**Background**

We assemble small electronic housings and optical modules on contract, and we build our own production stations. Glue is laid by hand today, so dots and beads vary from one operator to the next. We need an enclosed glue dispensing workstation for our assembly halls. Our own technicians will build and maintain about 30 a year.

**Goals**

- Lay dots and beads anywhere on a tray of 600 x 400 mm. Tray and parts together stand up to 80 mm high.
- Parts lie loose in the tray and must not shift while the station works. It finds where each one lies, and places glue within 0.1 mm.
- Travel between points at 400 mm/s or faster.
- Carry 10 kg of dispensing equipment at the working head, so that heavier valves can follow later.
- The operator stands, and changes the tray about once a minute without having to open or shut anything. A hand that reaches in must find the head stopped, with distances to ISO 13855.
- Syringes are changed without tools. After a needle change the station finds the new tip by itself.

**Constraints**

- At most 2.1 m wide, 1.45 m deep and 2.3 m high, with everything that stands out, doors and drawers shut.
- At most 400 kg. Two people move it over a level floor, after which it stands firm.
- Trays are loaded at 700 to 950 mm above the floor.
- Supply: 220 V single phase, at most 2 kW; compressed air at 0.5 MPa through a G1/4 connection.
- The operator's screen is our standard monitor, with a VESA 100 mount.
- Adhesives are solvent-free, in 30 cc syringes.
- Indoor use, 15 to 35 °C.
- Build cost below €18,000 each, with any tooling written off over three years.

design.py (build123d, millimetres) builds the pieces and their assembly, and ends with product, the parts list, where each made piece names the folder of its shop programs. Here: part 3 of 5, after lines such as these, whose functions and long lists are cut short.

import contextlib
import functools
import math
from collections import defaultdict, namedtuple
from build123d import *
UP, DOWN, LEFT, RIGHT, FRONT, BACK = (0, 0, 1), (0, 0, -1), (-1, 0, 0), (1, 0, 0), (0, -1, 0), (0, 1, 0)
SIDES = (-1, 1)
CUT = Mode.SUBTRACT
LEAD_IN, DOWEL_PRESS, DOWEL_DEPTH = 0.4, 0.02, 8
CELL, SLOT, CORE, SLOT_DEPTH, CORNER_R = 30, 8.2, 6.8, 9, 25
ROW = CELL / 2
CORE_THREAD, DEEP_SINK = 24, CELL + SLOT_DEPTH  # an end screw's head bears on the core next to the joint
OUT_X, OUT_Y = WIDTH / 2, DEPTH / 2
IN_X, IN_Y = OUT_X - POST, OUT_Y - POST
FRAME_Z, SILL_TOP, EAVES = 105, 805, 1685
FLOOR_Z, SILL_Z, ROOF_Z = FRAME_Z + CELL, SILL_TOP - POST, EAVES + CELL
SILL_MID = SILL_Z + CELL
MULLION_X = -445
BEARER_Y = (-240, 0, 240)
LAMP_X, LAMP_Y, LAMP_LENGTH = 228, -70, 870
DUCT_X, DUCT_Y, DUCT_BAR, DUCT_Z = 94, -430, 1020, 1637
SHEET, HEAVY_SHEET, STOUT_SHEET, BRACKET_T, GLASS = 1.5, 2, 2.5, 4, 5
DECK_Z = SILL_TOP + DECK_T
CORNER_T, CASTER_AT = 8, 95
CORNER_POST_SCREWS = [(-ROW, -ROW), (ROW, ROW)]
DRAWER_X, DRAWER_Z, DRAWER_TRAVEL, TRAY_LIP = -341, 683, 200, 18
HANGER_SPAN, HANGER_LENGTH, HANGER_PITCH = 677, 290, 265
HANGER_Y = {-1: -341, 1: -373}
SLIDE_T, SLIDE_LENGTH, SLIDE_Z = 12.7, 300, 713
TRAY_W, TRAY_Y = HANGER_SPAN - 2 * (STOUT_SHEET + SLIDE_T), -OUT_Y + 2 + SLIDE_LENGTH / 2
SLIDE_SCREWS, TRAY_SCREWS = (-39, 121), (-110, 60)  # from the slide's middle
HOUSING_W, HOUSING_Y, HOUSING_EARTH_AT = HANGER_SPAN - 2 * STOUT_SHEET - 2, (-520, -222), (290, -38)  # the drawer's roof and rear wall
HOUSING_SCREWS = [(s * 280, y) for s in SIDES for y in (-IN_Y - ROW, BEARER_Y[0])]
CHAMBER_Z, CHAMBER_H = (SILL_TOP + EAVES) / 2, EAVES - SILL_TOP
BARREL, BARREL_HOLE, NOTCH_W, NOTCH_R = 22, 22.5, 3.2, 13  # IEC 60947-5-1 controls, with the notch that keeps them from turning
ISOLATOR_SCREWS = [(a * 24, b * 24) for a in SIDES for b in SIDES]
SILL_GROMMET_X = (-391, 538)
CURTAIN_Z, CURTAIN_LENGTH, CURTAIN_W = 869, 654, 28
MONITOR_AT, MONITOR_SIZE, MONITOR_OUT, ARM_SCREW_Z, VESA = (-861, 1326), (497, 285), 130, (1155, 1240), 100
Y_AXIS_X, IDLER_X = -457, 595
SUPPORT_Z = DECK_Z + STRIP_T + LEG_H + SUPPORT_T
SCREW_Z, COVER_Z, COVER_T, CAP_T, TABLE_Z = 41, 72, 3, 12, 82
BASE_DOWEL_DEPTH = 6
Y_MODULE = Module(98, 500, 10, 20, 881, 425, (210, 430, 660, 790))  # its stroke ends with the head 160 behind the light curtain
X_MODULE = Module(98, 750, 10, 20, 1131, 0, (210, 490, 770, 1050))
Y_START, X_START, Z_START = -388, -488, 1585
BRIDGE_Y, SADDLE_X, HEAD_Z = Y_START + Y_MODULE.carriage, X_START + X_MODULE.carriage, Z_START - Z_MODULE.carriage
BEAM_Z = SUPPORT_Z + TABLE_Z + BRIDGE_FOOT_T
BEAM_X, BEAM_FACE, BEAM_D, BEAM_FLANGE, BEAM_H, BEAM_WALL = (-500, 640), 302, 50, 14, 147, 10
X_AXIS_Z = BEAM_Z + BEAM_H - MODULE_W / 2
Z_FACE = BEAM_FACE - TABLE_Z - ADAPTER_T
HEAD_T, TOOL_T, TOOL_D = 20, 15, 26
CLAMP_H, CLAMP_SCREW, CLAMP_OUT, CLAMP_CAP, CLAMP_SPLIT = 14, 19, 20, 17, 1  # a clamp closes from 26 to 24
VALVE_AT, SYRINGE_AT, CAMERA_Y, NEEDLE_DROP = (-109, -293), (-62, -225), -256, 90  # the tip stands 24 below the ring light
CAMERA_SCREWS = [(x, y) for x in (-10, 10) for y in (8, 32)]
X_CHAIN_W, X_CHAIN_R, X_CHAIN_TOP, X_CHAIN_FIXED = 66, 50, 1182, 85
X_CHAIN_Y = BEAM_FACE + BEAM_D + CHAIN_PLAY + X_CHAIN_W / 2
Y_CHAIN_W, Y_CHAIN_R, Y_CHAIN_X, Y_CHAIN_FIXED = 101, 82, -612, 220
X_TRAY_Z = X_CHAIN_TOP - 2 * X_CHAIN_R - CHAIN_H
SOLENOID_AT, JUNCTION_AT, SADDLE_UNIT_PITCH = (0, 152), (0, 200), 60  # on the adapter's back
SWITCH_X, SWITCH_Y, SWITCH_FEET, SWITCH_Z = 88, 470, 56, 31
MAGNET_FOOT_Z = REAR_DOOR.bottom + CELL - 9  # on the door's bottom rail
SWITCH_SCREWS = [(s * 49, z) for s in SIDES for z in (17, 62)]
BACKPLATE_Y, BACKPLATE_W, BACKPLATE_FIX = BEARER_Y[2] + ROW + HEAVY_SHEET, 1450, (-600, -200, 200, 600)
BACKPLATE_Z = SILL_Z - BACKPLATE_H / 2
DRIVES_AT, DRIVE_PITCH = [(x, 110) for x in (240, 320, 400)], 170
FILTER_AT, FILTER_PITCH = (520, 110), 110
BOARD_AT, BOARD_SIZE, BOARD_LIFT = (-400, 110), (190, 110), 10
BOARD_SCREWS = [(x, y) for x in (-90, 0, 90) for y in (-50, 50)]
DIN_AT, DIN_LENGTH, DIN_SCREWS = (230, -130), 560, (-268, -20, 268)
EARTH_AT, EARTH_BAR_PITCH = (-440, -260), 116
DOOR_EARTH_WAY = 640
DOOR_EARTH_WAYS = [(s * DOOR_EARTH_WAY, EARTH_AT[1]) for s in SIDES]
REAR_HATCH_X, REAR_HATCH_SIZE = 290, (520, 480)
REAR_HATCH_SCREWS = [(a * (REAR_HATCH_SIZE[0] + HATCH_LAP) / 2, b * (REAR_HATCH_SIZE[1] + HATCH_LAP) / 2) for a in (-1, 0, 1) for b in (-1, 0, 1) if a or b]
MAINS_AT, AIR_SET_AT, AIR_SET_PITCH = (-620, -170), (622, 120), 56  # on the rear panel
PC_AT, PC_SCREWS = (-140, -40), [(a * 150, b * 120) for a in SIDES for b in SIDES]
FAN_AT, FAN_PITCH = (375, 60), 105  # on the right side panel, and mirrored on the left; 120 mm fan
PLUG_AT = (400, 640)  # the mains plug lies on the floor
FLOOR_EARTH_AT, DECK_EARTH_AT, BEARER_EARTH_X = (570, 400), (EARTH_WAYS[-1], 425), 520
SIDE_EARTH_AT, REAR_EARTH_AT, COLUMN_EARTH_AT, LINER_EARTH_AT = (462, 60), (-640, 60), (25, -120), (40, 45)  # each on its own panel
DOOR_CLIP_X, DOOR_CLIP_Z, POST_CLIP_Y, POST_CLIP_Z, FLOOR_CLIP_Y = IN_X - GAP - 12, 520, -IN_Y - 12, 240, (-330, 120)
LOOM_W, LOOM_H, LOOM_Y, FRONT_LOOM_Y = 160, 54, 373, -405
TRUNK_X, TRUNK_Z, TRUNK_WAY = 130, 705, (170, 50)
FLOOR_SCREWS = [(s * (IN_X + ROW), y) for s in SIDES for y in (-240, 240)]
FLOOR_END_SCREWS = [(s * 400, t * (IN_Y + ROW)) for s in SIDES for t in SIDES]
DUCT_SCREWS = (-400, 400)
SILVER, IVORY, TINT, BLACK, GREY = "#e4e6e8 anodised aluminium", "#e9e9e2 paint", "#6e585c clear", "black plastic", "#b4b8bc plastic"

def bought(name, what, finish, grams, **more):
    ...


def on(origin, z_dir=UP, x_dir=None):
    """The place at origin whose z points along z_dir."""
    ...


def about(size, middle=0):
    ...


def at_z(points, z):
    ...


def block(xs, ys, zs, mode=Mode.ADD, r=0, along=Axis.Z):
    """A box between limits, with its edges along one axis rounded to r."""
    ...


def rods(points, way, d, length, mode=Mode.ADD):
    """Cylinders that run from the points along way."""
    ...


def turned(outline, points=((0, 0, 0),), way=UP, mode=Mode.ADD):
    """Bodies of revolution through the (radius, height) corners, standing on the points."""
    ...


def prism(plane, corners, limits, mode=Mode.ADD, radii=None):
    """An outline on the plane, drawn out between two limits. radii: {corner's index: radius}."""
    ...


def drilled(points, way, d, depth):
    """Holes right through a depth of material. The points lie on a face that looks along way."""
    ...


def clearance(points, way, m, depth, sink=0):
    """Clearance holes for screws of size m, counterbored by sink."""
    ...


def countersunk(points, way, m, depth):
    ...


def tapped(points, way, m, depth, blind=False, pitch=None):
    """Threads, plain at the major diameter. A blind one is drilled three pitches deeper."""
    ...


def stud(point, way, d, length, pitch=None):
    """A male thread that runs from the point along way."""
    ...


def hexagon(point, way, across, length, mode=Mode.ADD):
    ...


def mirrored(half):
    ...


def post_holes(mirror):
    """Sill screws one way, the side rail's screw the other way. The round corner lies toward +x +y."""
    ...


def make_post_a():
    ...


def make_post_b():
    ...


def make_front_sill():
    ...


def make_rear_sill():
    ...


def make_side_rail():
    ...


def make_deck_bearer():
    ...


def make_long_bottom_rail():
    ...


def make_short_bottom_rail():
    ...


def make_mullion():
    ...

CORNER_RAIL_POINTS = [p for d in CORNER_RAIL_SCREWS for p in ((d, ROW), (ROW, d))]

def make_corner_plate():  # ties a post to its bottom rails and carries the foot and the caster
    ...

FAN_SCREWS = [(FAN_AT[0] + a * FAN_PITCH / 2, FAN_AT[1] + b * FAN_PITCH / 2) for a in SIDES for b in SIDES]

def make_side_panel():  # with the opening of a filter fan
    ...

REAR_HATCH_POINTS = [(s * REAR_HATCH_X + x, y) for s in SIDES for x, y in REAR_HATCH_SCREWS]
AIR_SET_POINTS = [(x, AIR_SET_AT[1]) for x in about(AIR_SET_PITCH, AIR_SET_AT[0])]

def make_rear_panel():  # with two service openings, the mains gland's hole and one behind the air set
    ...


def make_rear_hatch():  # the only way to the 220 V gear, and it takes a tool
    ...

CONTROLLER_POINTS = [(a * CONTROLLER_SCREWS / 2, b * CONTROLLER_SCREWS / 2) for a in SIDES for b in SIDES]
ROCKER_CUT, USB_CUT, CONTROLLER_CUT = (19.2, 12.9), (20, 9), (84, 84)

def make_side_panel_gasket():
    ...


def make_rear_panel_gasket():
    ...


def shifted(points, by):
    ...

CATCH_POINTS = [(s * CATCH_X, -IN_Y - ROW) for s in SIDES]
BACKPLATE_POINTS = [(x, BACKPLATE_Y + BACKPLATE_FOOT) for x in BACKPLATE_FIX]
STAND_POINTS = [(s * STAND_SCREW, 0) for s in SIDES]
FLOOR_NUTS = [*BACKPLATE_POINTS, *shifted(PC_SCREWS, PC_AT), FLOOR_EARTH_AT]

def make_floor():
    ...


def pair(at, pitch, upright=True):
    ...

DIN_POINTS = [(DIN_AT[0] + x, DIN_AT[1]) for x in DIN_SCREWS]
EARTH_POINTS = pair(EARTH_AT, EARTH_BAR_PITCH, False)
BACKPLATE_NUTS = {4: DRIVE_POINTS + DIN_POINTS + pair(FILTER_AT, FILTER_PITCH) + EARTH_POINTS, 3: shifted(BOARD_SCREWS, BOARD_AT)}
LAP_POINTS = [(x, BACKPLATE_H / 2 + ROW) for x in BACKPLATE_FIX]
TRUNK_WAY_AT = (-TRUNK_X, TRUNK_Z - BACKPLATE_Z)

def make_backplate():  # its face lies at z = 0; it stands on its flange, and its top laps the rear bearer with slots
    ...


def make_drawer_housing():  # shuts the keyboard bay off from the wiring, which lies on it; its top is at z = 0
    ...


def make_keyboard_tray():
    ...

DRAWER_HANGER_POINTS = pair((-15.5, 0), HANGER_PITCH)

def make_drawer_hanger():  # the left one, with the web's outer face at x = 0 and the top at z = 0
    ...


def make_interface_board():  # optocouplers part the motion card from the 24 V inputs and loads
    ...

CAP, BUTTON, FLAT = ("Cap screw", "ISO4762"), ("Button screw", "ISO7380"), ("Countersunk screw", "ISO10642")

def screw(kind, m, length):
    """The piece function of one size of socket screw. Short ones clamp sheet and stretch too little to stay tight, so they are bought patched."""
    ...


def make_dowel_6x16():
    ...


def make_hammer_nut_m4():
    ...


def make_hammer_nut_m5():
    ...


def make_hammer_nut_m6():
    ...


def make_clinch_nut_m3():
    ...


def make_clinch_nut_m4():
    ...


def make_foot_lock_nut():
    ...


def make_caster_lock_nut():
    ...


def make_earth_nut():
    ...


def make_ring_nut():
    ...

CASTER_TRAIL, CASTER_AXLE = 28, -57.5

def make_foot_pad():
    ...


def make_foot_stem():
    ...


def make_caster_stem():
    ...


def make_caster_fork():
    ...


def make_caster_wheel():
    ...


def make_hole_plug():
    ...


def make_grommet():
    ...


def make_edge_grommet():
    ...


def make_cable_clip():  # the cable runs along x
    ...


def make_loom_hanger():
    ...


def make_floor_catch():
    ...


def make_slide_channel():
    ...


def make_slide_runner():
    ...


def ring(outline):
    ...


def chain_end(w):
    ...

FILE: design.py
@bought("X chain end link", "end link with cable ties for an energy chain 66 x 22", "#1c1c24 plastic", 8, material="PA6")
def make_x_chain_end_link():
    return chain_end(X_CHAIN_W)


@bought("Y chain end link", "end link with cable ties for an energy chain 101 x 22", "#1c1c24 plastic", 10, material="PA6")
def make_y_chain_end_link():
    return chain_end(Y_CHAIN_W)


# ---------------------------------------------------------------- bought: the head

VALVE, SYRINGE, LIGHT = "air-operated dispense valve, 0.7 MPa, with a long Luer nose and tip", "glue syringe 30 cc with its air adapter", "LED ring light 24 V 3 W on a lens hood"
GLUE_PORT = -12


@bought("Valve body", VALVE, "black anodised aluminium", 120)
def make_valve_body():
    with BuildPart() as p:
        turned([(0, -18), (11, -18), (TOOL_D / 2, -16), (TOOL_D / 2, 44), (12, 44), (12, 48), (TOOL_D / 2, 48), (TOOL_D / 2, 72), (0, 72)])
        rods([(0, 0, GLUE_PORT)], RIGHT, 8, 20)
    return p.part


@bought("Valve stroke knob", VALVE, "stainless steel", 45)
def make_valve_stroke_knob():
    return ring([(0, 72), (11, 72), (11, 88), (8, 92), (4, 92), (4, 102), (0, 102)])


@bought("Valve needle", VALVE, "stainless steel", 20)
def make_valve_needle():
    return ring([(0, -NEEDLE_DROP), (0.6, -NEEDLE_DROP), (0.6, 19 - NEEDLE_DROP), (2, 19 - NEEDLE_DROP), (3.5, 33 - NEEDLE_DROP), (5, 33 - NEEDLE_DROP), (5, -18), (0, -18)])


@bought("Syringe barrel", SYRINGE, "#e8e4da clear", 50, material="PP")
def make_syringe_barrel():
    return ring([(0, -52), (3, -52), (3, -44), (TOOL_D / 2, -36), (TOOL_D / 2, 37), (0, 37)])


@bought("Syringe adapter", SYRINGE, "#f0c419 plastic", 14)
def make_syringe_adapter():
    with BuildPart() as p:
        block(about(42), about(28), (37, 53), r=10)
        turned([(0, 53), (13, 53), (10, 61), (4, 61), (4, 68), (0, 68)])
    return p.part


@bought("Camera", "industrial camera 5 MP, USB 3, 5 V 3 W, C-mount", "black paint", 80)
def make_camera():
    with BuildPart() as p:
        block(about(29), about(29), (0, 42), r=1.5)
        block(about(14), about(8), (42, 56))
        tapped([(0, 0, 0)], DOWN, 25.4, 4.5, pitch=0.794)  # C-mount
        tapped([(x, -14.5, z) for x, z in CAMERA_SCREWS], FRONT, 3, 5, blind=True)
    return p.part


@bought("Lens", "C-mount lens 16 mm", "black anodised aluminium", 70)
def make_lens():
    with BuildPart() as p:
        turned([(0, 0), (14, 0), (14, -14), (13, -14), (13, -18), (14, -18), (14, -48), (0, -48)])
        stud((0, 0, 0), UP, 25.4, 3.8, pitch=0.794)
        tapped([(0, 0, -48)], DOWN, 25.5, 4, pitch=0.5)
    return p.part


@bought("Light hood", LIGHT, "#8c8e94 anodised aluminium", 50)
def make_light_hood():
    with BuildPart() as p:
        rods([(0, 0, 0)], DOWN, 50, 41)
        stud((0, 0, 0), UP, 25.5, 3, pitch=0.5)
        turned([(0, 3), (11, 3), (11, -3), (22, -6), (22, -41), (0, -41)], mode=CUT)
    return p.part


@bought("Ring light", LIGHT, "#26282c paint", 60)
def make_ring_light():
    return ring([(18, -41), (31, -41), (32, -42), (32, -55), (29, -55), (18, -48)])


def saddle_unit():
    with BuildPart() as p:
        block(about(72), about(28), (0, 22), r=2)
        clearance(at_z(pair((0, 0), SADDLE_UNIT_PITCH, False), 22), UP, 4, 22)
    return p.part


@bought("Glue solenoid", "3/2 solenoid air valve 24 V 2 W with push-in fittings", GREY, 90)
def make_glue_solenoid():
    return saddle_unit()


@bought("Saddle junction box", "M8 sensor and actuator junction box, 4 ports, 24 V 2 A", BLACK, 70)
def make_saddle_junction_box():
    return saddle_unit()


@bought("Needle sensor", "optical needle aligner 24 V 1 W", "#f4f4f4 paint", 160)
def make_needle_sensor():
    with BuildPart() as p:
        block((-78, 20), about(50), (0, 22), r=3)
        rods([(-65, 16, 0)], UP, 12, 22, CUT)
        clearance(at_z(STAND_POINTS, 22), UP, 4, 22, 10)
    return p.part


# ---------------------------------------------------------------- bought: controls, signals and guards. A panel's face lies at z = 0

CONTROL, STOP = "22 mm control unit 24 V 2 A with its head", "emergency stop button 22 mm, two NC contacts 24 V 2 A, with its guard"
ISOLATOR, CONTROLLER = "main isolator switch 2-pole 250 V 20 A, four-screw fixing, shrouded terminals", "dispense controller 24 V 10 W, 0.7 MPa, with timer, pressure display and venting valve"
TOWER, CURTAIN, LAMP = "LED signal tower 50 mm, red, amber and green, 24 V 4 W", "safety light curtain type 4, 24 V 4 W, 630 mm field, 14 mm resolution, 12 ms", "LED work light 24 V 10 W"
MONITOR, DOOR_SWITCH = "21.5 inch monitor 24 V 20 W, VESA 100", "coded magnetic door interlock switch 24 V, two contacts"
CONTROL_DEPTH = 40


def barrel():
    stud((0, 0, 0), DOWN, BARREL, 14, pitch=1)
    block(about(16), about(13), (-CONTROL_DEPTH, -14))
    block(about(NOTCH_W - 0.3), (0, NOTCH_R - 0.3), (0.2 - SHEET, 0))  # the lug that stands in the hole's notch



@bought("Control bezel", CONTROL, "chrome", 35)
def make_control_bezel():
    with BuildPart() as p:
        turned([(0, 0), (17, 0), (17, 4), (14.5, 9), (11.5, 9), (11.5, 6), (0, 6)])
        barrel()
    return p.part


@bought("Selector knob", CONTROL, BLACK, 5)
def make_selector_knob():
    with BuildPart() as p:
        rods([(0, 0, 6)], UP, 22, 5)
        block(about(7), about(21), (11, 22), r=3)
    return p.part


@bought("Reset cap", CONTROL, "stainless steel", 5)
def make_reset_cap():
    return ring([(0, 6), (9, 6), (9, 12), (7.5, 13.5), (0, 13.5)])


def mushroom(d, top):
    return ring([(0, 6), (8, 6), (8, top - 10), (d / 2, top - 8), (d / 2, top - 4), (d / 2 - 5, top - 1), (0, top)])


@bought("Start cap", CONTROL, "#17784e plastic", 6)
def make_start_cap():
    return mushroom(34, 28)


@bought("Pause cap", CONTROL, "#f0b428 plastic", 6)
def make_pause_cap():
    return mushroom(34, 28)


@bought("Stop guard", STOP, "#fbe23c plastic", 60)
def make_stop_guard():
    with BuildPart() as p:
        turned([(0, 0), (30, 0), (36, 8), (36, 34), (33, 34), (33, 10), (28, 6), (0, 6)])
        block(about(30), about(80), (15, 34), CUT)
        barrel()
    return p.part


@bought("Stop cap", STOP, "#e8201c plastic", 8)
def make_stop_cap():
    return mushroom(34, 32)


@bought("Isolator switch", ISOLATOR, GREY, 120)
def make_isolator_switch():
    with BuildPart() as p:
        block(about(46), about(46), (-SHEET - 55, -SHEET), r=3)
        block(about(58), about(58), (-SHEET - 10, -SHEET), r=4)
        rods([(0, 0, -SHEET)], UP, BARREL, 7)
        rods([(0, 0, -5.1)], UP, 8, 11, CUT)
        tapped(at_z(ISOLATOR_SCREWS, -SHEET), UP, 3, 9)
    return p.part


@bought("Isolator plate", "red and yellow padlockable operator for a main isolator switch", "#f7dc6a plastic", 25)
def make_isolator_plate():
    with BuildPart() as p:
        block(about(66), about(66), (0, 7), r=4)
        drilled([(0, 0, 7)], UP, BARREL + 0.2, 7)
        countersunk(at_z(ISOLATOR_SCREWS, 7), UP, 3, 7)
    return p.part


@bought("Isolator knob", "red and yellow padlockable operator for a main isolator switch", "#c4162a plastic", 25)
def make_isolator_knob():
    with BuildPart() as p:
        turned([(0, 7), (30, 7), (30, 16), (28, 18), (0, 18)])
        block(about(14), about(56), (18, 34), r=6)
        rods([(0, 0, 7)], DOWN, 7.9, 12)
    return p.part


@bought("Glue regulator", "precision air regulator 0 to 7 bar, panel mounting", "aluminium", 150)
def make_glue_regulator():
    with BuildPart() as p:
        block(about(36), about(36), (-SHEET - 44, -SHEET), r=3)
        stud((0, 0, -SHEET), UP, BARREL, 10, pitch=1)
        turned([(0, 8), (5, 8), (5, 18), (10.5, 18), (10.5, 34), (9, 36), (0, 36)])
    return p.part


@bought("Light dimmer", "LED dimmer 24 V 2 A, 22 mm panel mounting", "#23234f plastic", 30)
def make_light_dimmer():
    with BuildPart() as p:
        turned([(0, 0), (13, 0), (13, 3), (11, 4), (10, 18), (0, 18)])
        barrel()
    return p.part


def clip_in(cut, depth):
    """A body that passes the cut-out, with a barb on each side that springs out behind the panel."""
    w, h = cut[0] / 2 - 0.1, cut[1] - 0.4
    prism(Plane.XZ, mirrored([(w, -depth), (w, -7), (w + 0.6, -SHEET), (w, -SHEET), (w, 0)]), about(h))
    block(about(cut[0] + 3), about(cut[1] + 3), (0, 2))


@bought("Rocker switch", "illuminated snap-in rocker switch 24 V 6 A", "#a01c30 plastic", 5, material="PA6")
def make_rocker_switch():
    with BuildPart() as p:
        clip_in(ROCKER_CUT, 17)
        prism(Plane.XZ, [(-8, 2), (8, 2), (8, 6), (0, 3.5), (-8, 3)], about(10))
    return p.part


@bought("USB socket", "snap-in USB A panel socket", BLACK, 8, material="PA6")
def make_usb_socket():
    with BuildPart() as p:
        clip_in(USB_CUT, 28)
        block(about(13), about(5.5), (-8, 2), CUT)
    return p.part


@bought("Controller case", CONTROLLER, "#c81e32 paint", 620)
def make_controller_case():
    with BuildPart() as p:
        block(about(106), about(110), (0, 34), r=5)
        chamfer(p.edges().group_by(Axis.Z)[-1], 2)
        block(about(CONTROLLER_CUT[0] - 1), about(CONTROLLER_CUT[1] - 1), (-50, 0), r=2)
        block(about(62), about(34, 8), (32, 34), CUT)
        rods([(x, -28, 34) for x in (6, 20)], UP, 7, 2)
        block(about(5, 41), about(26, -20), (32, 34), CUT, r=2)
        rods(at_z(CONTROLLER_POINTS, 34), DOWN, 7.5, 2, CUT)  # the face's four sunk screws
        turned([(0, 0), (2.8, 0), (2.5, 0.8), (1.2, 1.6), (0, 1.6)], at_z(CONTROLLER_POINTS, 32))
        tapped(at_z(CONTROLLER_POINTS, 0), DOWN, 3, 8, blind=True)
    return p.part


@bought("Controller display", CONTROLLER, "#2222b4 plastic", 20)
def make_controller_display():
    with BuildPart() as p:
        block(about(62), about(34, 8), (32, 33.5))
    return p.part


@bought("Controller knob", CONTROLLER, BLACK, 5)
def make_controller_knob():
    with BuildPart() as p:
        turned([(0, 34), (9, 34), (8, 46), (0, 46)], [(-12, -27, 0)])
    return p.part


TOWER_STACK, TOWER_TIER = 140, 52


@bought("Tower base", TOWER, "#ecece6 plastic", 220)
def make_tower_base():
    with BuildPart() as p:
        turned([(0, 0), (26, 0), (26, 26), (22, 32), (14, 32), (14, 82), (22, 84), (25, 90), (25, TOWER_STACK), (0, TOWER_STACK)])
        stud((0, 0, 0), DOWN, BARREL, 14, pitch=1)
    return p.part


def tower_tier():
    return ring([(0, 0), (24, 0), (25, 1.5), (25, TOWER_TIER - 1.5), (24, TOWER_TIER), (0, TOWER_TIER)])


@bought("Green tier", TOWER, "#14b47c plastic", 45)
def make_green_tier():
    return tower_tier()


@bought("Amber tier", TOWER, "#fadc28 plastic", 45)
def make_amber_tier():
    return tower_tier()


@bought("Red tier", TOWER, "#f02846 plastic", 45)
def make_red_tier():
    return tower_tier()


@bought("Tower cap", TOWER, "#ecece6 plastic", 15)
def make_tower_cap():
    return ring([(0, 0), (25, 0), (25, 12), (21, 17), (0, 18)])


def curtain_strips(mode):
    """The lens on the side that faces the other bar, and a slot cover on the front and the back."""
    field, w = about(CURTAIN_LENGTH - 24), CURTAIN_W / 2
    block(field, about(10), (w - 2, w), mode)
    for s in SIDES:
        block(field, (s * (w - 2), s * w), about(14), mode)


@bought("Curtain housing", CURTAIN, "#dcc47c paint", 480)
def make_curtain_housing():
    with BuildPart() as p:
        block(about(CURTAIN_LENGTH - 24), about(CURTAIN_W), about(CURTAIN_W), r=3, along=Axis.X)
        curtain_strips(CUT)
    return p.part


@bought("Curtain lens and caps", CURTAIN, BLACK, 120)
def make_curtain_lens_and_caps():
    with BuildPart() as p:
        curtain_strips(Mode.ADD)
        for s in SIDES:
            block(about(12, s * (CURTAIN_LENGTH / 2 - 6)), about(CURTAIN_W), about(CURTAIN_W), r=2, along=Axis.X)
            tapped([(s * CURTAIN_LENGTH / 2, 0, 0)], (s, 0, 0), 4, 8.5, blind=True)
    return p.part


def door_switch(side):
    """Two capped sockets stand out on the side toward the other switch."""
    with BuildPart() as p:
        block(about(90), (STOUT_SHEET, 44), about(38, SWITCH_Z), r=2, along=Axis.Y)
        block(about(108), (STOUT_SHEET, 11), (11, 68), r=2, along=Axis.Y)
        rods([(0, 34, z) for z in about(20, SWITCH_Z)], (-side, 0, 0), 15, 79)
        tapped([(x, STOUT_SHEET, z) for x, z in SWITCH_SCREWS], FRONT, 3, 11 - STOUT_SHEET)
    return p.part


@bought("Left door switch", DOOR_SWITCH, "#141418 plastic", 130)
def make_left_door_switch():
    return door_switch(-1)


@bought("Right door switch", DOOR_SWITCH, "#141418 plastic", 130)
def make_right_door_switch():
    return door_switch(1)


def switch_lamp():
    with BuildPart() as p:
        block(about(18), (0, STOUT_SHEET), about(6, SWITCH_Z - 11))
    return p.part


@bought("Red switch lamp", DOOR_SWITCH, "#e0325a plastic", 1)
def make_red_switch_lamp():
    return switch_lamp()


@bought("Green switch lamp", DOOR_SWITCH, "#bfeedd plastic", 1)
def make_green_switch_lamp():
    return switch_lamp()


@bought("Switch magnet", "self-adhesive coded magnet for a door interlock switch, with a raised head", BLACK, 20)
def make_switch_magnet():  # its foot sticks on the door's rail, and its head stands over the rail, level with the middle of the switch
    head = about(16, DECK_Z + SWITCH_Z - MAGNET_FOOT_Z)
    with BuildPart() as p:
        block(about(60), (-8, head[1]), (0, 4), r=2)
        block(about(60), head, (-8, 0), r=2)
    return p.part


LAMP_SCREWS = [(0, s * (LAMP_LENGTH / 2 - 9)) for s in SIDES]


@bought("Lamp batten", LAMP, "#d8dadc paint", 160)
def make_lamp_batten():
    with BuildPart() as p:
        block(about(24), about(LAMP_LENGTH), (0, 2))
        block(about(24), about(LAMP_LENGTH - 40), (0, 12))
        clearance(at_z(LAMP_SCREWS, 2), UP, 5, 2)
    return p.part


@bought("Lamp diffuser", LAMP, "white plastic", 70)
def make_lamp_diffuser():
    with BuildPart() as p:
        prism(Plane.XZ, mirrored([(12, 12), (12, 30)]), about(LAMP_LENGTH - 40), radii={1: 11.5, 2: 11.5})
    return p.part


@bought("Wiring duct", "slotted PVC wiring duct 30 x 28 with its lid", "#b8b4b4 plastic", 260, material="PVC")
def make_wiring_duct():
    with BuildPart() as p:
        block(about(DUCT_BAR - 20), about(30), (0, 28))
        block(about(DUCT_BAR - 20), about(26), (2, 26), CUT)
        with Locations((0, 0, 18)), GridLocations(19, 0, 51, 1):
            Box(8, 30, 12, mode=CUT)
        clearance([(x, 0, 2) for x in DUCT_SCREWS], UP, 5, 2)
        drilled([(x, 0, 28) for x in DUCT_SCREWS], UP, 12, 2)
    return p.part


VESA_POINTS = [(a * VESA / 2, b * VESA / 2) for a in SIDES for b in SIDES]
MONITOR_T = 45

@bought("Monitor arm", "wall arm for a monitor, VESA 100, 10 kg, with friction swivels", "black paint", 1100)
def make_monitor_arm():
    x, z, foot = MONITOR_AT[0] + IN_X + ROW, MONITOR_OUT - MONITOR_T, [z - MONITOR_AT[1] for z in ARM_SCREW_Z]
    with BuildPart() as p:
        block(about(56), (foot[0] - 30, foot[1] + 50), (0, 8), r=5)
        block(about(36), (foot[1] + 16, foot[1] + 50), (8, 40))
        rods([(0, foot[1] + 16, 40)], BACK, 40, 16 - foot[1] - 16)
        block((x, 0), about(30), (25, 55))
        rods([(x, -22, 40)], BACK, 40, 44)
        block(about(30, x), about(30), (40, z - 3))
        block(about(VESA + 18, x), about(VESA + 18), (z - 3, z), r=6)
        clearance([(0, y, 8) for y in foot], UP, 5, 8, 4)
        clearance(at_z(shifted(VESA_POINTS, (x, 0)), z - 3), DOWN, 4, 3)
    return p.part


def monitor_screen(mode):
    block(about(MONITOR_SIZE[0] - 34), about(MONITOR_SIZE[1] - 36, 3), (MONITOR_T - 4, MONITOR_T - (mode != CUT) * 2), mode)


@bought("Monitor case", MONITOR, "#22242c plastic", 2000)
def make_monitor_case():
    with BuildPart() as p:
        block(about(MONITOR_SIZE[0]), about(MONITOR_SIZE[1]), (MONITOR_T - 20, MONITOR_T), r=6)
        block(about(340), about(200), (0, MONITOR_T - 20), r=20)
        monitor_screen(CUT)
        tapped(at_z(VESA_POINTS, 0), DOWN, 4, 9, blind=True)
    return p.part


@bought("Monitor screen", MONITOR, "#e4e0f6 plastic", 900)
def make_monitor_screen():
    with BuildPart() as p:
        monitor_screen(Mode.ADD)
    return p.part


# ---------------------------------------------------------------- bought: inside the base

@bought("Keyboard", "wireless keyboard with its two AA cells", BLACK, 520)
def make_keyboard():
    with BuildPart() as p:
        block(about(440), about(135), (0, 14), r=6)
        with Locations((0, 0, 17)), GridLocations(0, 21, 1, 5):
            Box(416, 17, 6)
    return p.part


@bought("Mouse", "wireless mouse with its AA cell", BLACK, 80)
def make_mouse():
    with BuildPart() as p:
        block(about(60), about(105), (0, 32), r=28)
        fillet(p.edges().group_by(Axis.Z)[-1], 18)
    return p.part


@bought("Industrial PC", "fanless industrial PC 220 V 120 W with a four-axis motion card", "#3c4048 paint", 5500)
def make_industrial_pc():
    with BuildPart() as p:
        block(about(320), about(270), (0, 2), r=4)
        block(about(276), about(270), (0, 130))
        with Locations((0, 0, 126)), GridLocations(20, 0, 13, 1):
            Box(10, 270, 8, mode=CUT)
        clearance(at_z(PC_SCREWS, 2), UP, 4, 2)
    return p.part


def tabbed_case(w, h, d, pitch, upright=True):
    """A case on a back plate with a screw tab at each end."""
    block(*((about(w), about(pitch + 14)) if upright else (about(pitch + 14), about(h))), (0, 2), r=2)
    block(about(w), about(h), (0, d))
    clearance(at_z(pair((0, 0), pitch, upright), 2), UP, 4, 2)


DRIVE_PLUGS = {"mains": (10, 54), "motor": (10, 18), "bus": (10, -18), "encoder": (10, -54), "control": (-10, 54), "safety": (-10, 0), "limits": (-10, -54)}


@bought("Servo drive", "AC servo drive 220 V 400 W, 2.8 A rated, 8.4 A peak, with its own control supply, two-channel SS1 and STO, overtravel inputs, and a brake contact with its varistor", "#2c3038 plastic", 950)
def make_servo_drive():
    with BuildPart() as p:
        tabbed_case(50, 150, 130, DRIVE_PITCH)
        with Locations((-25, 0, 60)), Locations(*[(0, 0, z) for z in range(-40, 50, 16)]):
            Box(16, 150, 9, mode=CUT)
        for x, y in DRIVE_PLUGS.values():
            block(about(16, x), about(28, y), (130, 142))
    return p.part


@bought("Mains filter", "EMC mains filter 250 V 16 A", "zinc steel", 350)
def make_mains_filter():
    with BuildPart() as p:
        tabbed_case(56, 90, 45, FILTER_PITCH)
    return p.part


@bought("Air set", "filter regulator G1/4 with shut-off valve and gauge, 10 bar", GREY, 380)
def make_air_set():  # its two 4 mm outlets are in its back
    with BuildPart() as p:
        tabbed_case(42, 40, 56, AIR_SET_PITCH, False)
        turned([(0, 20), (16, 20), (16, 45), (14, 70), (0, 70)], [(0, 0, 34)], BACK)
        turned([(0, 20), (18, 20), (18, 85), (6, 98), (0, 98)], [(0, 0, 34)], FRONT)
        rods([(0, 0, 56)], UP, 38, 18)
        tapped([(21, 0, 34)], RIGHT, 13.157, 11, pitch=1.337)  # the inlet: G1/4, ISO 228
    return p.part


@bought("DIN rail", "top-hat rail 35 x 7.5, EN 60715", "zinc steel", 180)
def make_din_rail():
    with BuildPart() as p:
        prism(Plane.YZ, mirrored([(13.5, 0), (13.5, 6.5), (17.5, 6.5), (17.5, 7.5), (12.5, 7.5), (12.5, 1)]), about(DIN_LENGTH))
        clearance([(x, 0, 1) for x in DIN_SCREWS], UP, 4, 1)
    return p.part


DinSize = namedtuple("DinSize", "x w h d")  # x: along the rail
TERMINAL_ROW, SAFETY_RELAY, POWER_SUPPLY, BREAKER = DinSize(-190, 104, 56, 70), DinSize(-80, 45, 100, 115), DinSize(30, 63, 125, 120), DinSize(230, 36, 86, 76)
CONTACTORS = [DinSize(x, 45, 80, 90) for x in (115, 165)]


def din_device(size):
    """It snaps over the rail's lips, and has a terminal step above and below."""
    _, w, h, d = size
    with BuildPart() as p:
        prism(Plane.YZ, mirrored([(17.55, 7.5), (17.55, 6.45), (16.9, 6.45), (17.55, 4), (h / 2, 4), (h / 2, d - 22), (h / 2 - 18, d - 22), (h / 2 - 18, d)]), about(w))
    return p.part



@bought("Circuit breaker", "residual current circuit breaker with overcurrent trip, 2-pole C10 30 mA 250 V", "#e4e4e0 plastic", 220, material="PA6")
def make_circuit_breaker():
    return din_device(BREAKER)


@bought("Contactor", "safety contactor 2-pole 250 V 12 A with a mirror contact, coil 24 V 3 W", "#50545c plastic", 300, material="PA6")
def make_contactor():
    return din_device(CONTACTORS[0])


@bought("Power supply", "DIN rail power supply 220 V to 24 V 10 A 240 W, fused", "aluminium", 1000, material="PA6")
def make_power_supply():
    return din_device(POWER_SUPPLY)


@bought("Safety relay", "safety controller 24 V 3 W, 8 ms, six two-channel inputs, feedback input, instant and delayed outputs 6 A", "#f0c419 plastic", 300, material="PA6")
def make_safety_relay():
    return din_device(SAFETY_RELAY)


@bought("Terminal block", "row of 20 two-level terminals 2.5 mm2, 500 V 24 A, each 24 V way fused at 2 A", "#9a9ea4 plastic", 280, material="PA6")
def make_terminal_block():
    return din_device(TERMINAL_ROW)


@bought("Earth bar", "brass earth bar, 12 ways", "brass", 95)
def make_earth_bar():
    with BuildPart() as p:
        block(about(EARTH_BAR_PITCH + 14), about(10), (0, 10))
        clearance([(x, 0, 10) for x in about(EARTH_BAR_PITCH)], UP, 4, 10)
    return p.part


STUD_COLLAR = 1.5


@bought("Earth stud", "weld stud M4 x 6 with a 10 mm collar, unplated", "steel", 1.5, material="mild steel S235")
def make_earth_stud():
    with BuildPart() as p:
        rods([(0, 0, 0)], UP, 10, STUD_COLLAR)
        stud((0, 0, STUD_COLLAR), UP, 4, 6)
    return p.part


@bought("Slot earth plate", "toothed earthing plate for an 8 mm slot, M4", "zinc steel", 6)
def make_slot_earth_plate():  # bridges the slot and bites through the anodising
    with BuildPart() as p:
        block(about(18), about(18), (0, 3), r=2)
        block(about(SLOT - 0.3), about(18), (-0.6, 0))
        clearance([(0, 0, 3)], UP, 4, 3.6)
    return p.part


@bought("Earth lug", "crimp ring lug M4 with a toothed lock washer", "brass", 1)
def make_earth_lug():  # its barrel points toward -x
    with BuildPart() as p:
        block((-10, 4.5), about(9), (0, 1), r=3)
        rods([(-8, 0, 2.5)], LEFT, 4.6, 8)
        clearance([(0, 0, 1)], UP, 4, 1)
    return p.part


@bought("Board standoff", "brass hex standoff M3 x 10, male and female", "brass", 2)
def make_board_standoff():
    with BuildPart() as p:
        hexagon((0, 0, 0), UP, 5.5, BOARD_LIFT)
        stud((0, 0, 0), DOWN, 3, 5)
        tapped([(0, 0, BOARD_LIFT)], UP, 3, 6, blind=True)
    return p.part


FAN_POINTS = shifted(FAN_SCREWS, (-FAN_AT[0], -FAN_AT[1]))


@bought("Fan", "axial fan 120 x 25, 24 V 4 W", BLACK, 160)
def make_fan():
    with BuildPart() as p:
        block(about(120), about(120), (0, 25), r=6)
        turned([(22, 0), (57, 0), (57, 25), (22, 25)], mode=CUT)
        with Locations((0, 0, 22)), PolarLocations(39, 4, 45):
            Box(40, 6, 6)
        tapped(at_z(FAN_POINTS, 0), DOWN, 4, 12, blind=True)
    return p.part


@bought("Fan grille", "louvred filter grille for a 120 mm fan", "#dcdcd6 plastic", 60)
def make_fan_grille():
    with BuildPart() as p:
        block(about(126), about(126), (0, 8), r=6)
        with Locations((0, 0, 4)), GridLocations(0, 9, 1, 10):
            Box(88, 5, 8, mode=CUT)
        countersunk(at_z(FAN_POINTS, 8), UP, 4, 8)
    return p.part


@bought("Mains gland", "cable gland M22 with strain relief, 7 to 12 mm", BLACK, 14)
def make_mains_gland():
    with BuildPart() as p:
        hexagon((0, 0, 0), UP, 26, 6)
        turned([(0, 6), (11, 6), (11, 18), (8, 22), (0, 22)])
        stud((0, 0, 0), DOWN, BARREL, 10, pitch=1)
        rods([(0, 0, -10)], UP, 9, 32, CUT)
    return p.part


@bought("Mains plug", "mains plug 250 V 16 A with earth", BLACK, 60)
def make_mains_plug():  # its lead leaves toward +x
    with BuildPart() as p:
        block((-50, 0), about(36), (0, 30), r=10, along=Axis.X)
        rods([(-50, s * 9.5, 15) for s in SIDES], LEFT, 4.8, 19)
    return p.part


# ---------------------------------------------------------------- where each copy goes, in the order of assembly

PLACES, BODIES = defaultdict(list), defaultdict(list, frame=[])
ORDER, JOINS, JOINTS, STOPS, COUPLES, DRIVES = [], [], [], [], [], []
BENCHES = [ORDER]
LUGS = defaultdict(list)  # where each earth wire begins, by the piece that it earths
HERE = Location()


class Site:
    """A frame of reference on one body, at which pieces are fitted."""

    def __init__(self, place=HERE, body="frame"):
        self.place, self.body = place, body

    def at(self, place=HERE, body=None):
        return Site(self.place * place, body or self.body)

    def point(self, p):
        return [round(c, 3) for c in (self.place * Pos(*p)).position]

    def way(self, v):
        return [round(a - b, 3) for a, b in zip(self.point(v), self.point((0, 0, 0)))]

    def add(self, make, place=HERE):
        PLACES[make].append(self.place * place)
        BODIES[self.body].append(name := f"{make.name}-{len(PLACES[make])}")
        return name

    def step(self, names, way, travel, then=(), **more):
        """then: further moves outward, in the cabinet's directions."""
        moves = {"path": [[c * travel for c in self.way(way)], *then]} if then else {"from": self.way(way), "travel": travel}
        BENCHES[-1].append({"put": names, **moves, **more})
        return names

    def put(self, make, place=HERE, way=UP, travel=60, **more):
        return self.step([self.add(make, place)], way, travel, **more)[0]

    def unit(self, makes, way=UP, travel=60):
        return self.step([self.add(make) for make in makes], way, travel)

    def each(self, make, points, way=UP, travel=30, then=()):
        return self.step([self.add(make, on(p, way)) for p in points], way, travel, then)

    def screws(self, kind, m, length, points, way=UP, travel=None, then=()):
        return self.each(screw(kind, m, length), points, way, travel or length + 2, then)

    def nuts(self, m, points, slot, way=UP):
        """Hammer nuts in a slot that runs along slot, in a face that looks along way."""
        for p in points:
            self.put({4: make_hammer_nut_m4, 5: make_hammer_nut_m5, 6: make_hammer_nut_m6}[m], on(p, way, Vector(slot).cross(Vector(way))), way, 10, turn={"at": self.point(p), "axis": self.way(way), "angle": 90})

    def clinch(self, sheet, m, points, way=DOWN):
        """Self-clinching nuts, pressed into the face of the sheet that looks along way."""
        join("press", sheet, *self.each({3: make_clinch_nut_m3, 4: make_clinch_nut_m4}[m], points, way, 8))

    def dowels(self, host, make, points, depth=DOWEL_DEPTH):
        """Dowels, pressed into the face at z = 0 while their piece lies on the press's anvil."""
        join("press", host, *self.each(make, at_z(points, -depth)))

    def earth(self, make, length):
        """An earth wire's lug, under a screw of its own."""
        self.put(make_earth_lug, travel=10)
        self.screws(BUTTON, 4, length, [(0, 0, 1)])
        LUGS[make].append(self)

    def earth_stud(self, make):
        """On the last copy of a painted panel: a stud, welded on before the paint and masked, with its lug and nut."""
        join("weld", self.put(make_earth_stud, travel=10), last(make))
        lug = self.at(Pos(0, 0, STUD_COLLAR))
        lug.put(make_earth_lug, travel=10)
        lug.put(make_earth_nut, Pos(0, 0, 1), travel=10)
        LUGS[make].append(lug)

    def clip(self, on_copy, *then):
        join("glue", self.put(make_cable_clip, travel=30, then=then), on_copy)

    def hinge(self, name, moves, at, axis, **more):
        JOINTS.append({"name": name, "type": "hinge", "on": self.body, "moves": moves, "at": self.point(at), "axis": self.way(axis), **more})

    def slide(self, name, moves, at, axis, **more):
        JOINTS.append({"name": name, "type": "slide", "on": self.body, "moves": moves, "at": self.point(at), "axis": self.way(axis), **more})

    @contextlib.contextmanager
    def group(self, name, way, travel, then=()):
        """What is fitted inside this block is built on the bench, and then put in as one."""
        BENCHES.append([])
        yield
        steps = BENCHES.pop()
        BENCHES[-1].append({"group": name, "steps": steps})
        self.step([f"@{name}"], way, travel, then)


def join(how, first, *others):
    JOINS.extend([first, other, how] for other in others)


def last(make):
    return f"{make.name}-{len(PLACES[make])}"


def lying(middle, y_dir, z_dir):
    return on(middle, z_dir, Vector(y_dir).cross(Vector(z_dir)))


CABINET = Site()
FRONT_FACE, REAR_FACE = CABINET.at(on((0, -OUT_Y, 0), FRONT, RIGHT)), CABINET.at(on((0, OUT_Y, 0), BACK, LEFT))
SIDE_FACES = {s: CABINET.at(on((s * OUT_X, 0, 0), (s, 0, 0), (0, s, 0))) for s in SIDES}
PANEL_IN = SLOT / 2 - ROW  # a panel lies against the outer lip of its slot
COLUMN_PANEL = FRONT_FACE.at(Pos(0, 0, PANEL_IN))
BASE_PANEL = Pos(0, (FLOOR_Z + SILL_Z) / 2, PANEL_IN)
REAR_PANEL = REAR_FACE.at(BASE_PANEL)
BACKPLATE = CABINET.at(on((0, BACKPLATE_Y, BACKPLATE_Z), BACK, LEFT))
Y_AXIS = CABINET.at(on((Y_AXIS_X, Y_START, SUPPORT_Z), UP, BACK))
BRIDGE = CABINET.at(body="bridge")
X_AXIS = BRIDGE.at(on((X_START, BEAM_FACE, X_AXIS_Z), FRONT))
SADDLE = CABINET.at(body="saddle")
Z_AXIS = SADDLE.at(on((SADDLE_X, Z_FACE, Z_START), FRONT, DOWN))
HEAD = CABINET.at(on((SADDLE_X, Z_FACE - TABLE_Z, HEAD_Z), FRONT), "head")
CORNERS = [(CABINET.at(Location((a * (OUT_X - CELL), b * (OUT_Y - CELL), 0), (0, 0, turn))), a == b) for a, b, turn in ((1, 1, 0), (-1, 1, 90), (-1, -1, 180), (1, -1, 270))]
DRAWER_HANGERS = {s: CABINET.at(Location((DRAWER_X + s * HANGER_SPAN / 2, HANGER_Y[s], SILL_Z), (0, 0, 90 + 90 * s))) for s in SIDES}
CASTER_HEADINGS = (180, 90, 235, 90)
VALVE_SITE, SYRINGE_SITE = (HEAD.at(on((*at, HEAD_T + TOOL_T + CLAMP_OUT), BACK)) for at in (VALVE_AT, SYRINGE_AT))
CAMERA = HEAD.at(on((VALVE_AT[0], CAMERA_Y, HEAD_T - 14.5), BACK))
NEEDLE = VALVE_SITE.point((0, 0, -NEEDLE_DROP))
Y_CHAIN, Y_CHAIN_END = CABINET.at(on((Y_CHAIN_X, Y_CHAIN_FIXED, DECK_Z + HEAVY_SHEET), UP, FRONT)), BRIDGE.at(on((Y_CHAIN_X, BRIDGE_Y, BEAM_Z), DOWN, FRONT))
X_CHAIN, X_CHAIN_END = BRIDGE.at(Pos(X_CHAIN_FIXED, X_CHAIN_Y, X_TRAY_Z)), SADDLE.at(on((SADDLE_X, X_CHAIN_Y, X_CHAIN_TOP), DOWN))
Y_BEND, X_BEND = Y_CHAIN.at(Pos((Y_MODULE.stroke - Y_MODULE.pose) / 2, 0, 0), "Y chain"), X_CHAIN.at(Pos(X_MODULE.pose / 2, 0, 0), "X chain")
REAR_POSTS = {-1: "Post B-2", 1: "Post A-2"}
FRONT_POSTS = {-1: "Post A-1", 1: "Post B-1"}


def glaze(site, panel, strip, way, travel, earth_at=None, place=HERE, nuts=()):
    """Slides a panel into its slots, and gives the step that presses its gasket in once the frame is closed. A steel panel has an earth stud."""
    if earth_at:
        with site.group(f"{panel.name} {len(PLACES[panel]) + 1}", way, travel):
            sheet = site.put(panel, place)
            site.at(on((*earth_at, -SHEET), DOWN, BACK)).earth_stud(panel)
            if nuts:
                site.clinch(sheet, 4, at_z(nuts, -SHEET))
    else:
        site.put(panel, place, way, travel)
    return lambda: BENCHES[-1].append({"put": [site.add(strip)], "in_place": "threaded"})  # pressed in from a roll, along the slot


def fit_base_frame():
    CABINET.put(make_long_bottom_rail, Pos(0, CELL - OUT_Y, FRAME_Z + ROW))
    rails = [(make_short_bottom_rail, Location((s * (OUT_X - CELL), 0, FRAME_Z + ROW), (0, 0, 90))) for s in SIDES]
    for k, (site, diagonal) in enumerate([CORNERS[k] for k in (2, 3, 0, 1)]):
        site.put(make_post_a if diagonal else make_post_b, Pos(0, 0, FRAME_Z))
        if k < 3:
            CABINET.put(*(rails[k] if k < 2 else (make_long_bottom_rail, Pos(0, OUT_Y - CELL, FRAME_Z + ROW))))
    for k, (site, _) in enumerate(CORNERS):
        plate = site.at(Location((0, 0, FRAME_Z - CORNER_T), (0, 0, 180)))
        plate.nuts(6, at_z(CORNER_RAIL_POINTS[::2], CORNER_T), RIGHT, DOWN)
        plate.nuts(6, at_z(CORNER_RAIL_POINTS[1::2], CORNER_T), BACK, DOWN)
        plate.put(make_corner_plate, HERE, DOWN, 20)
        plate.screws(FLAT, 8, 25, at_z(CORNER_POST_SCREWS, 0), DOWN)
        plate.screws(FLAT, 6, 16, at_z(CORNER_RAIL_POINTS, 0), DOWN)
        caster = plate.at(Location((CASTER_AT, CASTER_AT, 0), (0, 0, CASTER_HEADINGS[k])))
        fork, wheel = caster.at(body=f"caster {k + 1}"), caster.at(body=f"wheel {k + 1}")
        caster.step([caster.add(make_caster_stem), fork.add(make_caster_fork), wheel.add(make_caster_wheel, on((CASTER_TRAIL, 0, CASTER_AXLE), BACK))], DOWN, 20)
        caster.put(make_caster_lock_nut, Pos(0, 0, CORNER_T), travel=20)
        caster.hinge(f"caster swivel {k + 1}", fork.body, (0, 0, -10), UP, holds_by="hand")
        fork.hinge(f"caster wheel {k + 1}", wheel.body, (CASTER_TRAIL, 0, CASTER_AXLE), BACK, holds_by="hand")
        with site.group(f"foot {k + 1}", DOWN, 50):
            site.unit([make_foot_pad, make_foot_stem])
            site.put(make_foot_lock_nut, Pos(0, 0, FRAME_Z - CORNER_T - 8))


def fit_floor():
    rails, floor = CABINET.at(Pos(0, 0, FLOOR_Z)), CABINET.at(Pos(0, 0, FLOOR_Z + HEAVY_SHEET))
    rails.nuts(5, at_z(FLOOR_SCREWS, 0), BACK)
    rails.nuts(5, at_z(FLOOR_END_SCREWS + CATCH_POINTS, 0), RIGHT)
    with rails.group("floor", UP, EAVES):
        sheet = rails.put(make_floor)
        rails.clinch(sheet, 4, at_z(FLOOR_NUTS, 0))
    floor.screws(BUTTON, 5, 10, at_z(FLOOR_SCREWS + FLOOR_END_SCREWS, 0))
    floor.at(Pos(*FLOOR_EARTH_AT)).earth(make_floor, 6)
    for s in SIDES:
        for y in FLOOR_CLIP_Y:
            floor.at(on((s * DOOR_EARTH_WAY, y, 0), UP, BACK)).clip(sheet)
    floor.put(make_industrial_pc, Pos(*PC_AT), travel=200)
    floor.screws(BUTTON, 4, 8, at_z(shifted(PC_SCREWS, PC_AT), 2))
    catches = [floor.put(make_floor_catch, Pos(*at)) for at in CATCH_POINTS]
    floor.screws(CAP, 5, 12, at_z(CATCH_POINTS, 2), travel=40)
    return catches


DIN_DEVICES = [(make_terminal_block, TERMINAL_ROW), (make_safety_relay, SAFETY_RELAY), (make_power_supply, POWER_SUPPLY), *((make_contactor, size) for size in CONTACTORS), (make_circuit_breaker, BREAKER)]


def fit_backplate():  # it is lowered in before the deck frame
    with CABINET.group("backplate", UP, EAVES):
        plate = BACKPLATE.put(make_backplate)
        for m, points in BACKPLATE_NUTS.items():
            BACKPLATE.clinch(plate, m, at_z(points, -HEAVY_SHEET))
        join("press", plate, BACKPLATE.put(make_edge_grommet, Pos(*TRUNK_WAY_AT), travel=20), *BACKPLATE.each(make_grommet, at_z(DOOR_EARTH_WAYS, 0)))
        for make, at, pitch in [*((make_servo_drive, at, DRIVE_PITCH) for at in DRIVES_AT), (make_mains_filter, FILTER_AT, FILTER_PITCH)]:
            BACKPLATE.put(make, Pos(*at))
            BACKPLATE.screws(BUTTON, 4, 8, at_z(pair(at, pitch), 2))
        rail = BACKPLATE.put(make_din_rail, Pos(*DIN_AT))
        BACKPLATE.screws(BUTTON, 4, 6, at_z(DIN_POINTS, 1))
        for make, size in DIN_DEVICES:
            join("snap", BACKPLATE.put(make, Pos(DIN_AT[0] + size.x, DIN_AT[1]), travel=20), rail)
        BACKPLATE.put(make_earth_bar, Pos(*EARTH_AT))
        BACKPLATE.screws(CAP, 4, 16, at_z(EARTH_POINTS, 10))
        board = BACKPLATE.at(Pos(*BOARD_AT))
        board.each(make_board_standoff, at_z(BOARD_SCREWS, 0))
        board.put(make_interface_board, Pos(0, 0, BOARD_LIFT))
        board.screws(BUTTON, 3, 6, at_z(BOARD_SCREWS, BOARD_LIFT + 1.6))
    CABINET.screws(BUTTON, 4, 8, at_z(BACKPLATE_POINTS, FLOOR_Z + 2 * HEAVY_SHEET))


def fit_base():
    turned_over = {-1: on((0, 0, -SHEET), DOWN, LEFT), 1: HERE}  # so that both fans lie behind the backplate
    gaskets = [glaze(face.at(BASE_PANEL), make_side_panel, make_side_panel_gasket, BACK, EAVES, (s * SIDE_EARTH_AT[0], SIDE_EARTH_AT[1]), turned_over[s]) for s, face in SIDE_FACES.items()]
    gaskets.append(glaze(REAR_PANEL, make_rear_panel, make_rear_panel_gasket, BACK, EAVES, REAR_EARTH_AT, nuts=REAR_HATCH_POINTS + AIR_SET_POINTS))
    with CABINET.group("deck frame", UP, 1000):
        for s in SIDES:
            CABINET.put(make_side_rail, Location((s * (OUT_X - CELL), 0, SILL_MID), (0, 0, s * 90)), travel=80)
        for y in BEARER_Y:
            CABINET.put(make_deck_bearer, Pos(0, y, SILL_MID), travel=80)
        for s in SIDES:
            CABINET.screws(BUTTON, 8, 40, [(s * (OUT_X - DEEP_SINK), y, z) for y in BEARER_Y for z in about(CELL, SILL_MID)], (s, 0, 0), 85)
        BACKPLATE.nuts(5, at_z(LAP_POINTS, -HEAVY_SHEET), RIGHT)
        DRAWER_HANGERS[-1].nuts(5, at_z(DRAWER_HANGER_POINTS, 0), BACK, DOWN)
        for y in BEARER_Y[:2]:
            hanger = CABINET.at(on((TRUNK_X, y, SILL_Z), DOWN, BACK))
            hanger.nuts(5, [(0, 0, 0)], BACK)
            hang_loom(hanger)
    BACKPLATE.screws(BUTTON, 5, 10, at_z(LAP_POINTS, 0))
    bearer = CABINET.at(on((BEARER_EARTH_X, BEARER_Y[2] + ROW, SILL_MID + ROW), BACK, UP))
    bearer.nuts(4, [(0, 0, 0)], BACK)
    bearer.put(make_slot_earth_plate, travel=20)
    bearer.at(Pos(0, 0, 3)).earth(make_deck_bearer, 12)
    with CABINET.group("front sill", UP, 1000):
        sill = CABINET.put(make_front_sill, Pos(0, CELL - OUT_Y, SILL_MID))
        for y, way in ((-OUT_Y, FRONT), (-IN_Y, BACK)):
            join("press", sill, *CABINET.each(make_grommet, [(x, y, SILL_MID) for x in SILL_GROMMET_X], way))
        CABINET.put(make_mullion, on((MULLION_X, ROW - OUT_Y, CHAMBER_Z), RIGHT, UP))
        CABINET.screws(BUTTON, 8, 40, [(MULLION_X, ROW - OUT_Y, SILL_Z + DEEP_SINK)], DOWN, 85)
    CABINET.put(make_rear_sill, Pos(0, OUT_Y - CELL, SILL_MID), travel=1000)
    for site, diagonal in CORNERS:
        for points, way in post_holes(not diagonal):
            site.screws(BUTTON, 8, 40, [Vector(q) - Vector(way) * DEEP_SINK + Vector(0, 0, FRAME_Z) for q in points], way, 85)
    for t, posts in zip(SIDES, (FRONT_POSTS, REAR_POSTS)):
        for s, post_copy in posts.items():
            join("press", post_copy, *CABINET.each(make_hole_plug, [(s * (IN_X + ROW), t * OUT_Y, z) for z in about(CELL, SILL_TOP)], (0, t, 0)))
    for press_in in gaskets:
        press_in()
    for s, face in SIDE_FACES.items():
        fan = face.at(BASE_PANEL * Pos(s * FAN_AT[0], FAN_AT[1]))
        fan.put(make_fan, on((0, 0, -SHEET), DOWN), DOWN, 100)
        fan.put(make_fan_grille, travel=20)
        fan.screws(FLAT, 4, 20, at_z(FAN_POINTS, 8))
    fit_control(REAR_PANEL.at(Pos(*MAINS_AT)), [make_mains_gland])
    CABINET.put(make_mains_plug, Pos(*PLUG_AT))
    REAR_PANEL.put(make_air_set, Pos(*AIR_SET_AT))
    REAR_PANEL.screws(BUTTON, 4, 8, at_z(AIR_SET_POINTS, 2))


def hang_loom(site):
    site.put(make_loom_hanger, travel=20)
    site.screws(BUTTON, 5, 12, [(0, 0, 4)], travel=LOOM_H + 20)


def fit_control(site, makes, t=SHEET, turn=0):
    """turn: how far its knob stands turned."""
    site.step([site.add(make, Rot(0, 0, turn * k)) for k, make in enumerate(makes)], UP, 50)
    site.put(make_ring_nut, on((0, 0, -t), DOWN), DOWN, 42)


def fit_rear_hatches():
    for s in SIDES:
        hatch = REAR_PANEL.at(Pos(s * REAR_HATCH_X, 0))
        hatch.put(make_rear_hatch, travel=20)
        hatch.screws(BUTTON, 4, 6, at_z(REAR_HATCH_SCREWS, SHEET))


def fit_drawer():
    housing = CABINET.at(Pos(DRAWER_X, 0, SILL_Z))
    DRAWER_HANGERS[1].nuts(5, at_z(DRAWER_HANGER_POINTS, 0), RIGHT, DOWN)
    housing.nuts(5, at_z(HOUSING_SCREWS, 0), RIGHT, DOWN)
    with housing.group("drawer housing", DOWN, 100, then=[(70, 0, 0)]):
        housing.put(make_drawer_housing)
        housing.at(on((HOUSING_EARTH_AT[0], HOUSING_Y[1], HOUSING_EARTH_AT[1]), BACK, LEFT)).earth_stud(make_drawer_housing)
    housing.screws(BUTTON, 5, 8, at_z(HOUSING_SCREWS, -SHEET), DOWN)
    tray = CABINET.at(Pos(DRAWER_X, TRAY_Y, DRAWER_Z), "drawer")
    with CABINET.group("drawer", DOWN, 100, then=[(70, 0, 0)]):
        pan = tray.put(make_keyboard_tray)
        for s, hanger in DRAWER_HANGERS.items():
            slide = CABINET.at(Location((DRAWER_X + s * (TRAY_W / 2 + SLIDE_T), TRAY_Y, SLIDE_Z), (0, 90 + 90 * s, 0)))
            channel, runner = slide.step([slide.add(make_slide_channel), slide.at(body="drawer").add(make_slide_runner)], LEFT, 20)
            slide.at(body="drawer").screws(BUTTON, 4, 8, [(SLIDE_T + SHEET, y, 0) for y in TRAY_SCREWS], RIGHT)
            hanger.put(make_drawer_hanger, way=LEFT, travel=20)
            slide.screws(BUTTON, 4, 6, [(-STOUT_SHEET, y, 0) for y in SLIDE_SCREWS], LEFT)
    for hanger in DRAWER_HANGERS.values():
        hanger.screws(BUTTON, 5, 10, at_z(DRAWER_HANGER_POINTS, -STOUT_SHEET), DOWN, 120, then=[(80, 0, 0)])
    for make, x in ((make_keyboard, -70), (make_mouse, 230)):  # laid in over the front lip, once the drawer hangs
        join("rests", tray.put(make, Pos(x, -60, SHEET), travel=TRAY_LIP, then=[(0, -DRAWER_TRAVEL, 0)]), pan)
    CABINET.slide("drawer", "drawer", (DRAWER_X, TRAY_Y, SLIDE_Z), FRONT, range=[0, DRAWER_TRAVEL], holds_by=[channel, runner])
    STOPS.extend({"joint": "drawer", "at": end, "between": [runner, channel]} for end in (0, DRAWER_TRAVEL))


def fit_support(site, make, module_site, m, travel):
    """The piece that a linear module stands on comes from the bench with its two dowels."""
    with site.group(f"{make.name} with dowels", UP, travel):
        module_site.dowels(site.put(make), make_dowel_6x16, m.dowels, BASE_DOWEL_DEPTH)
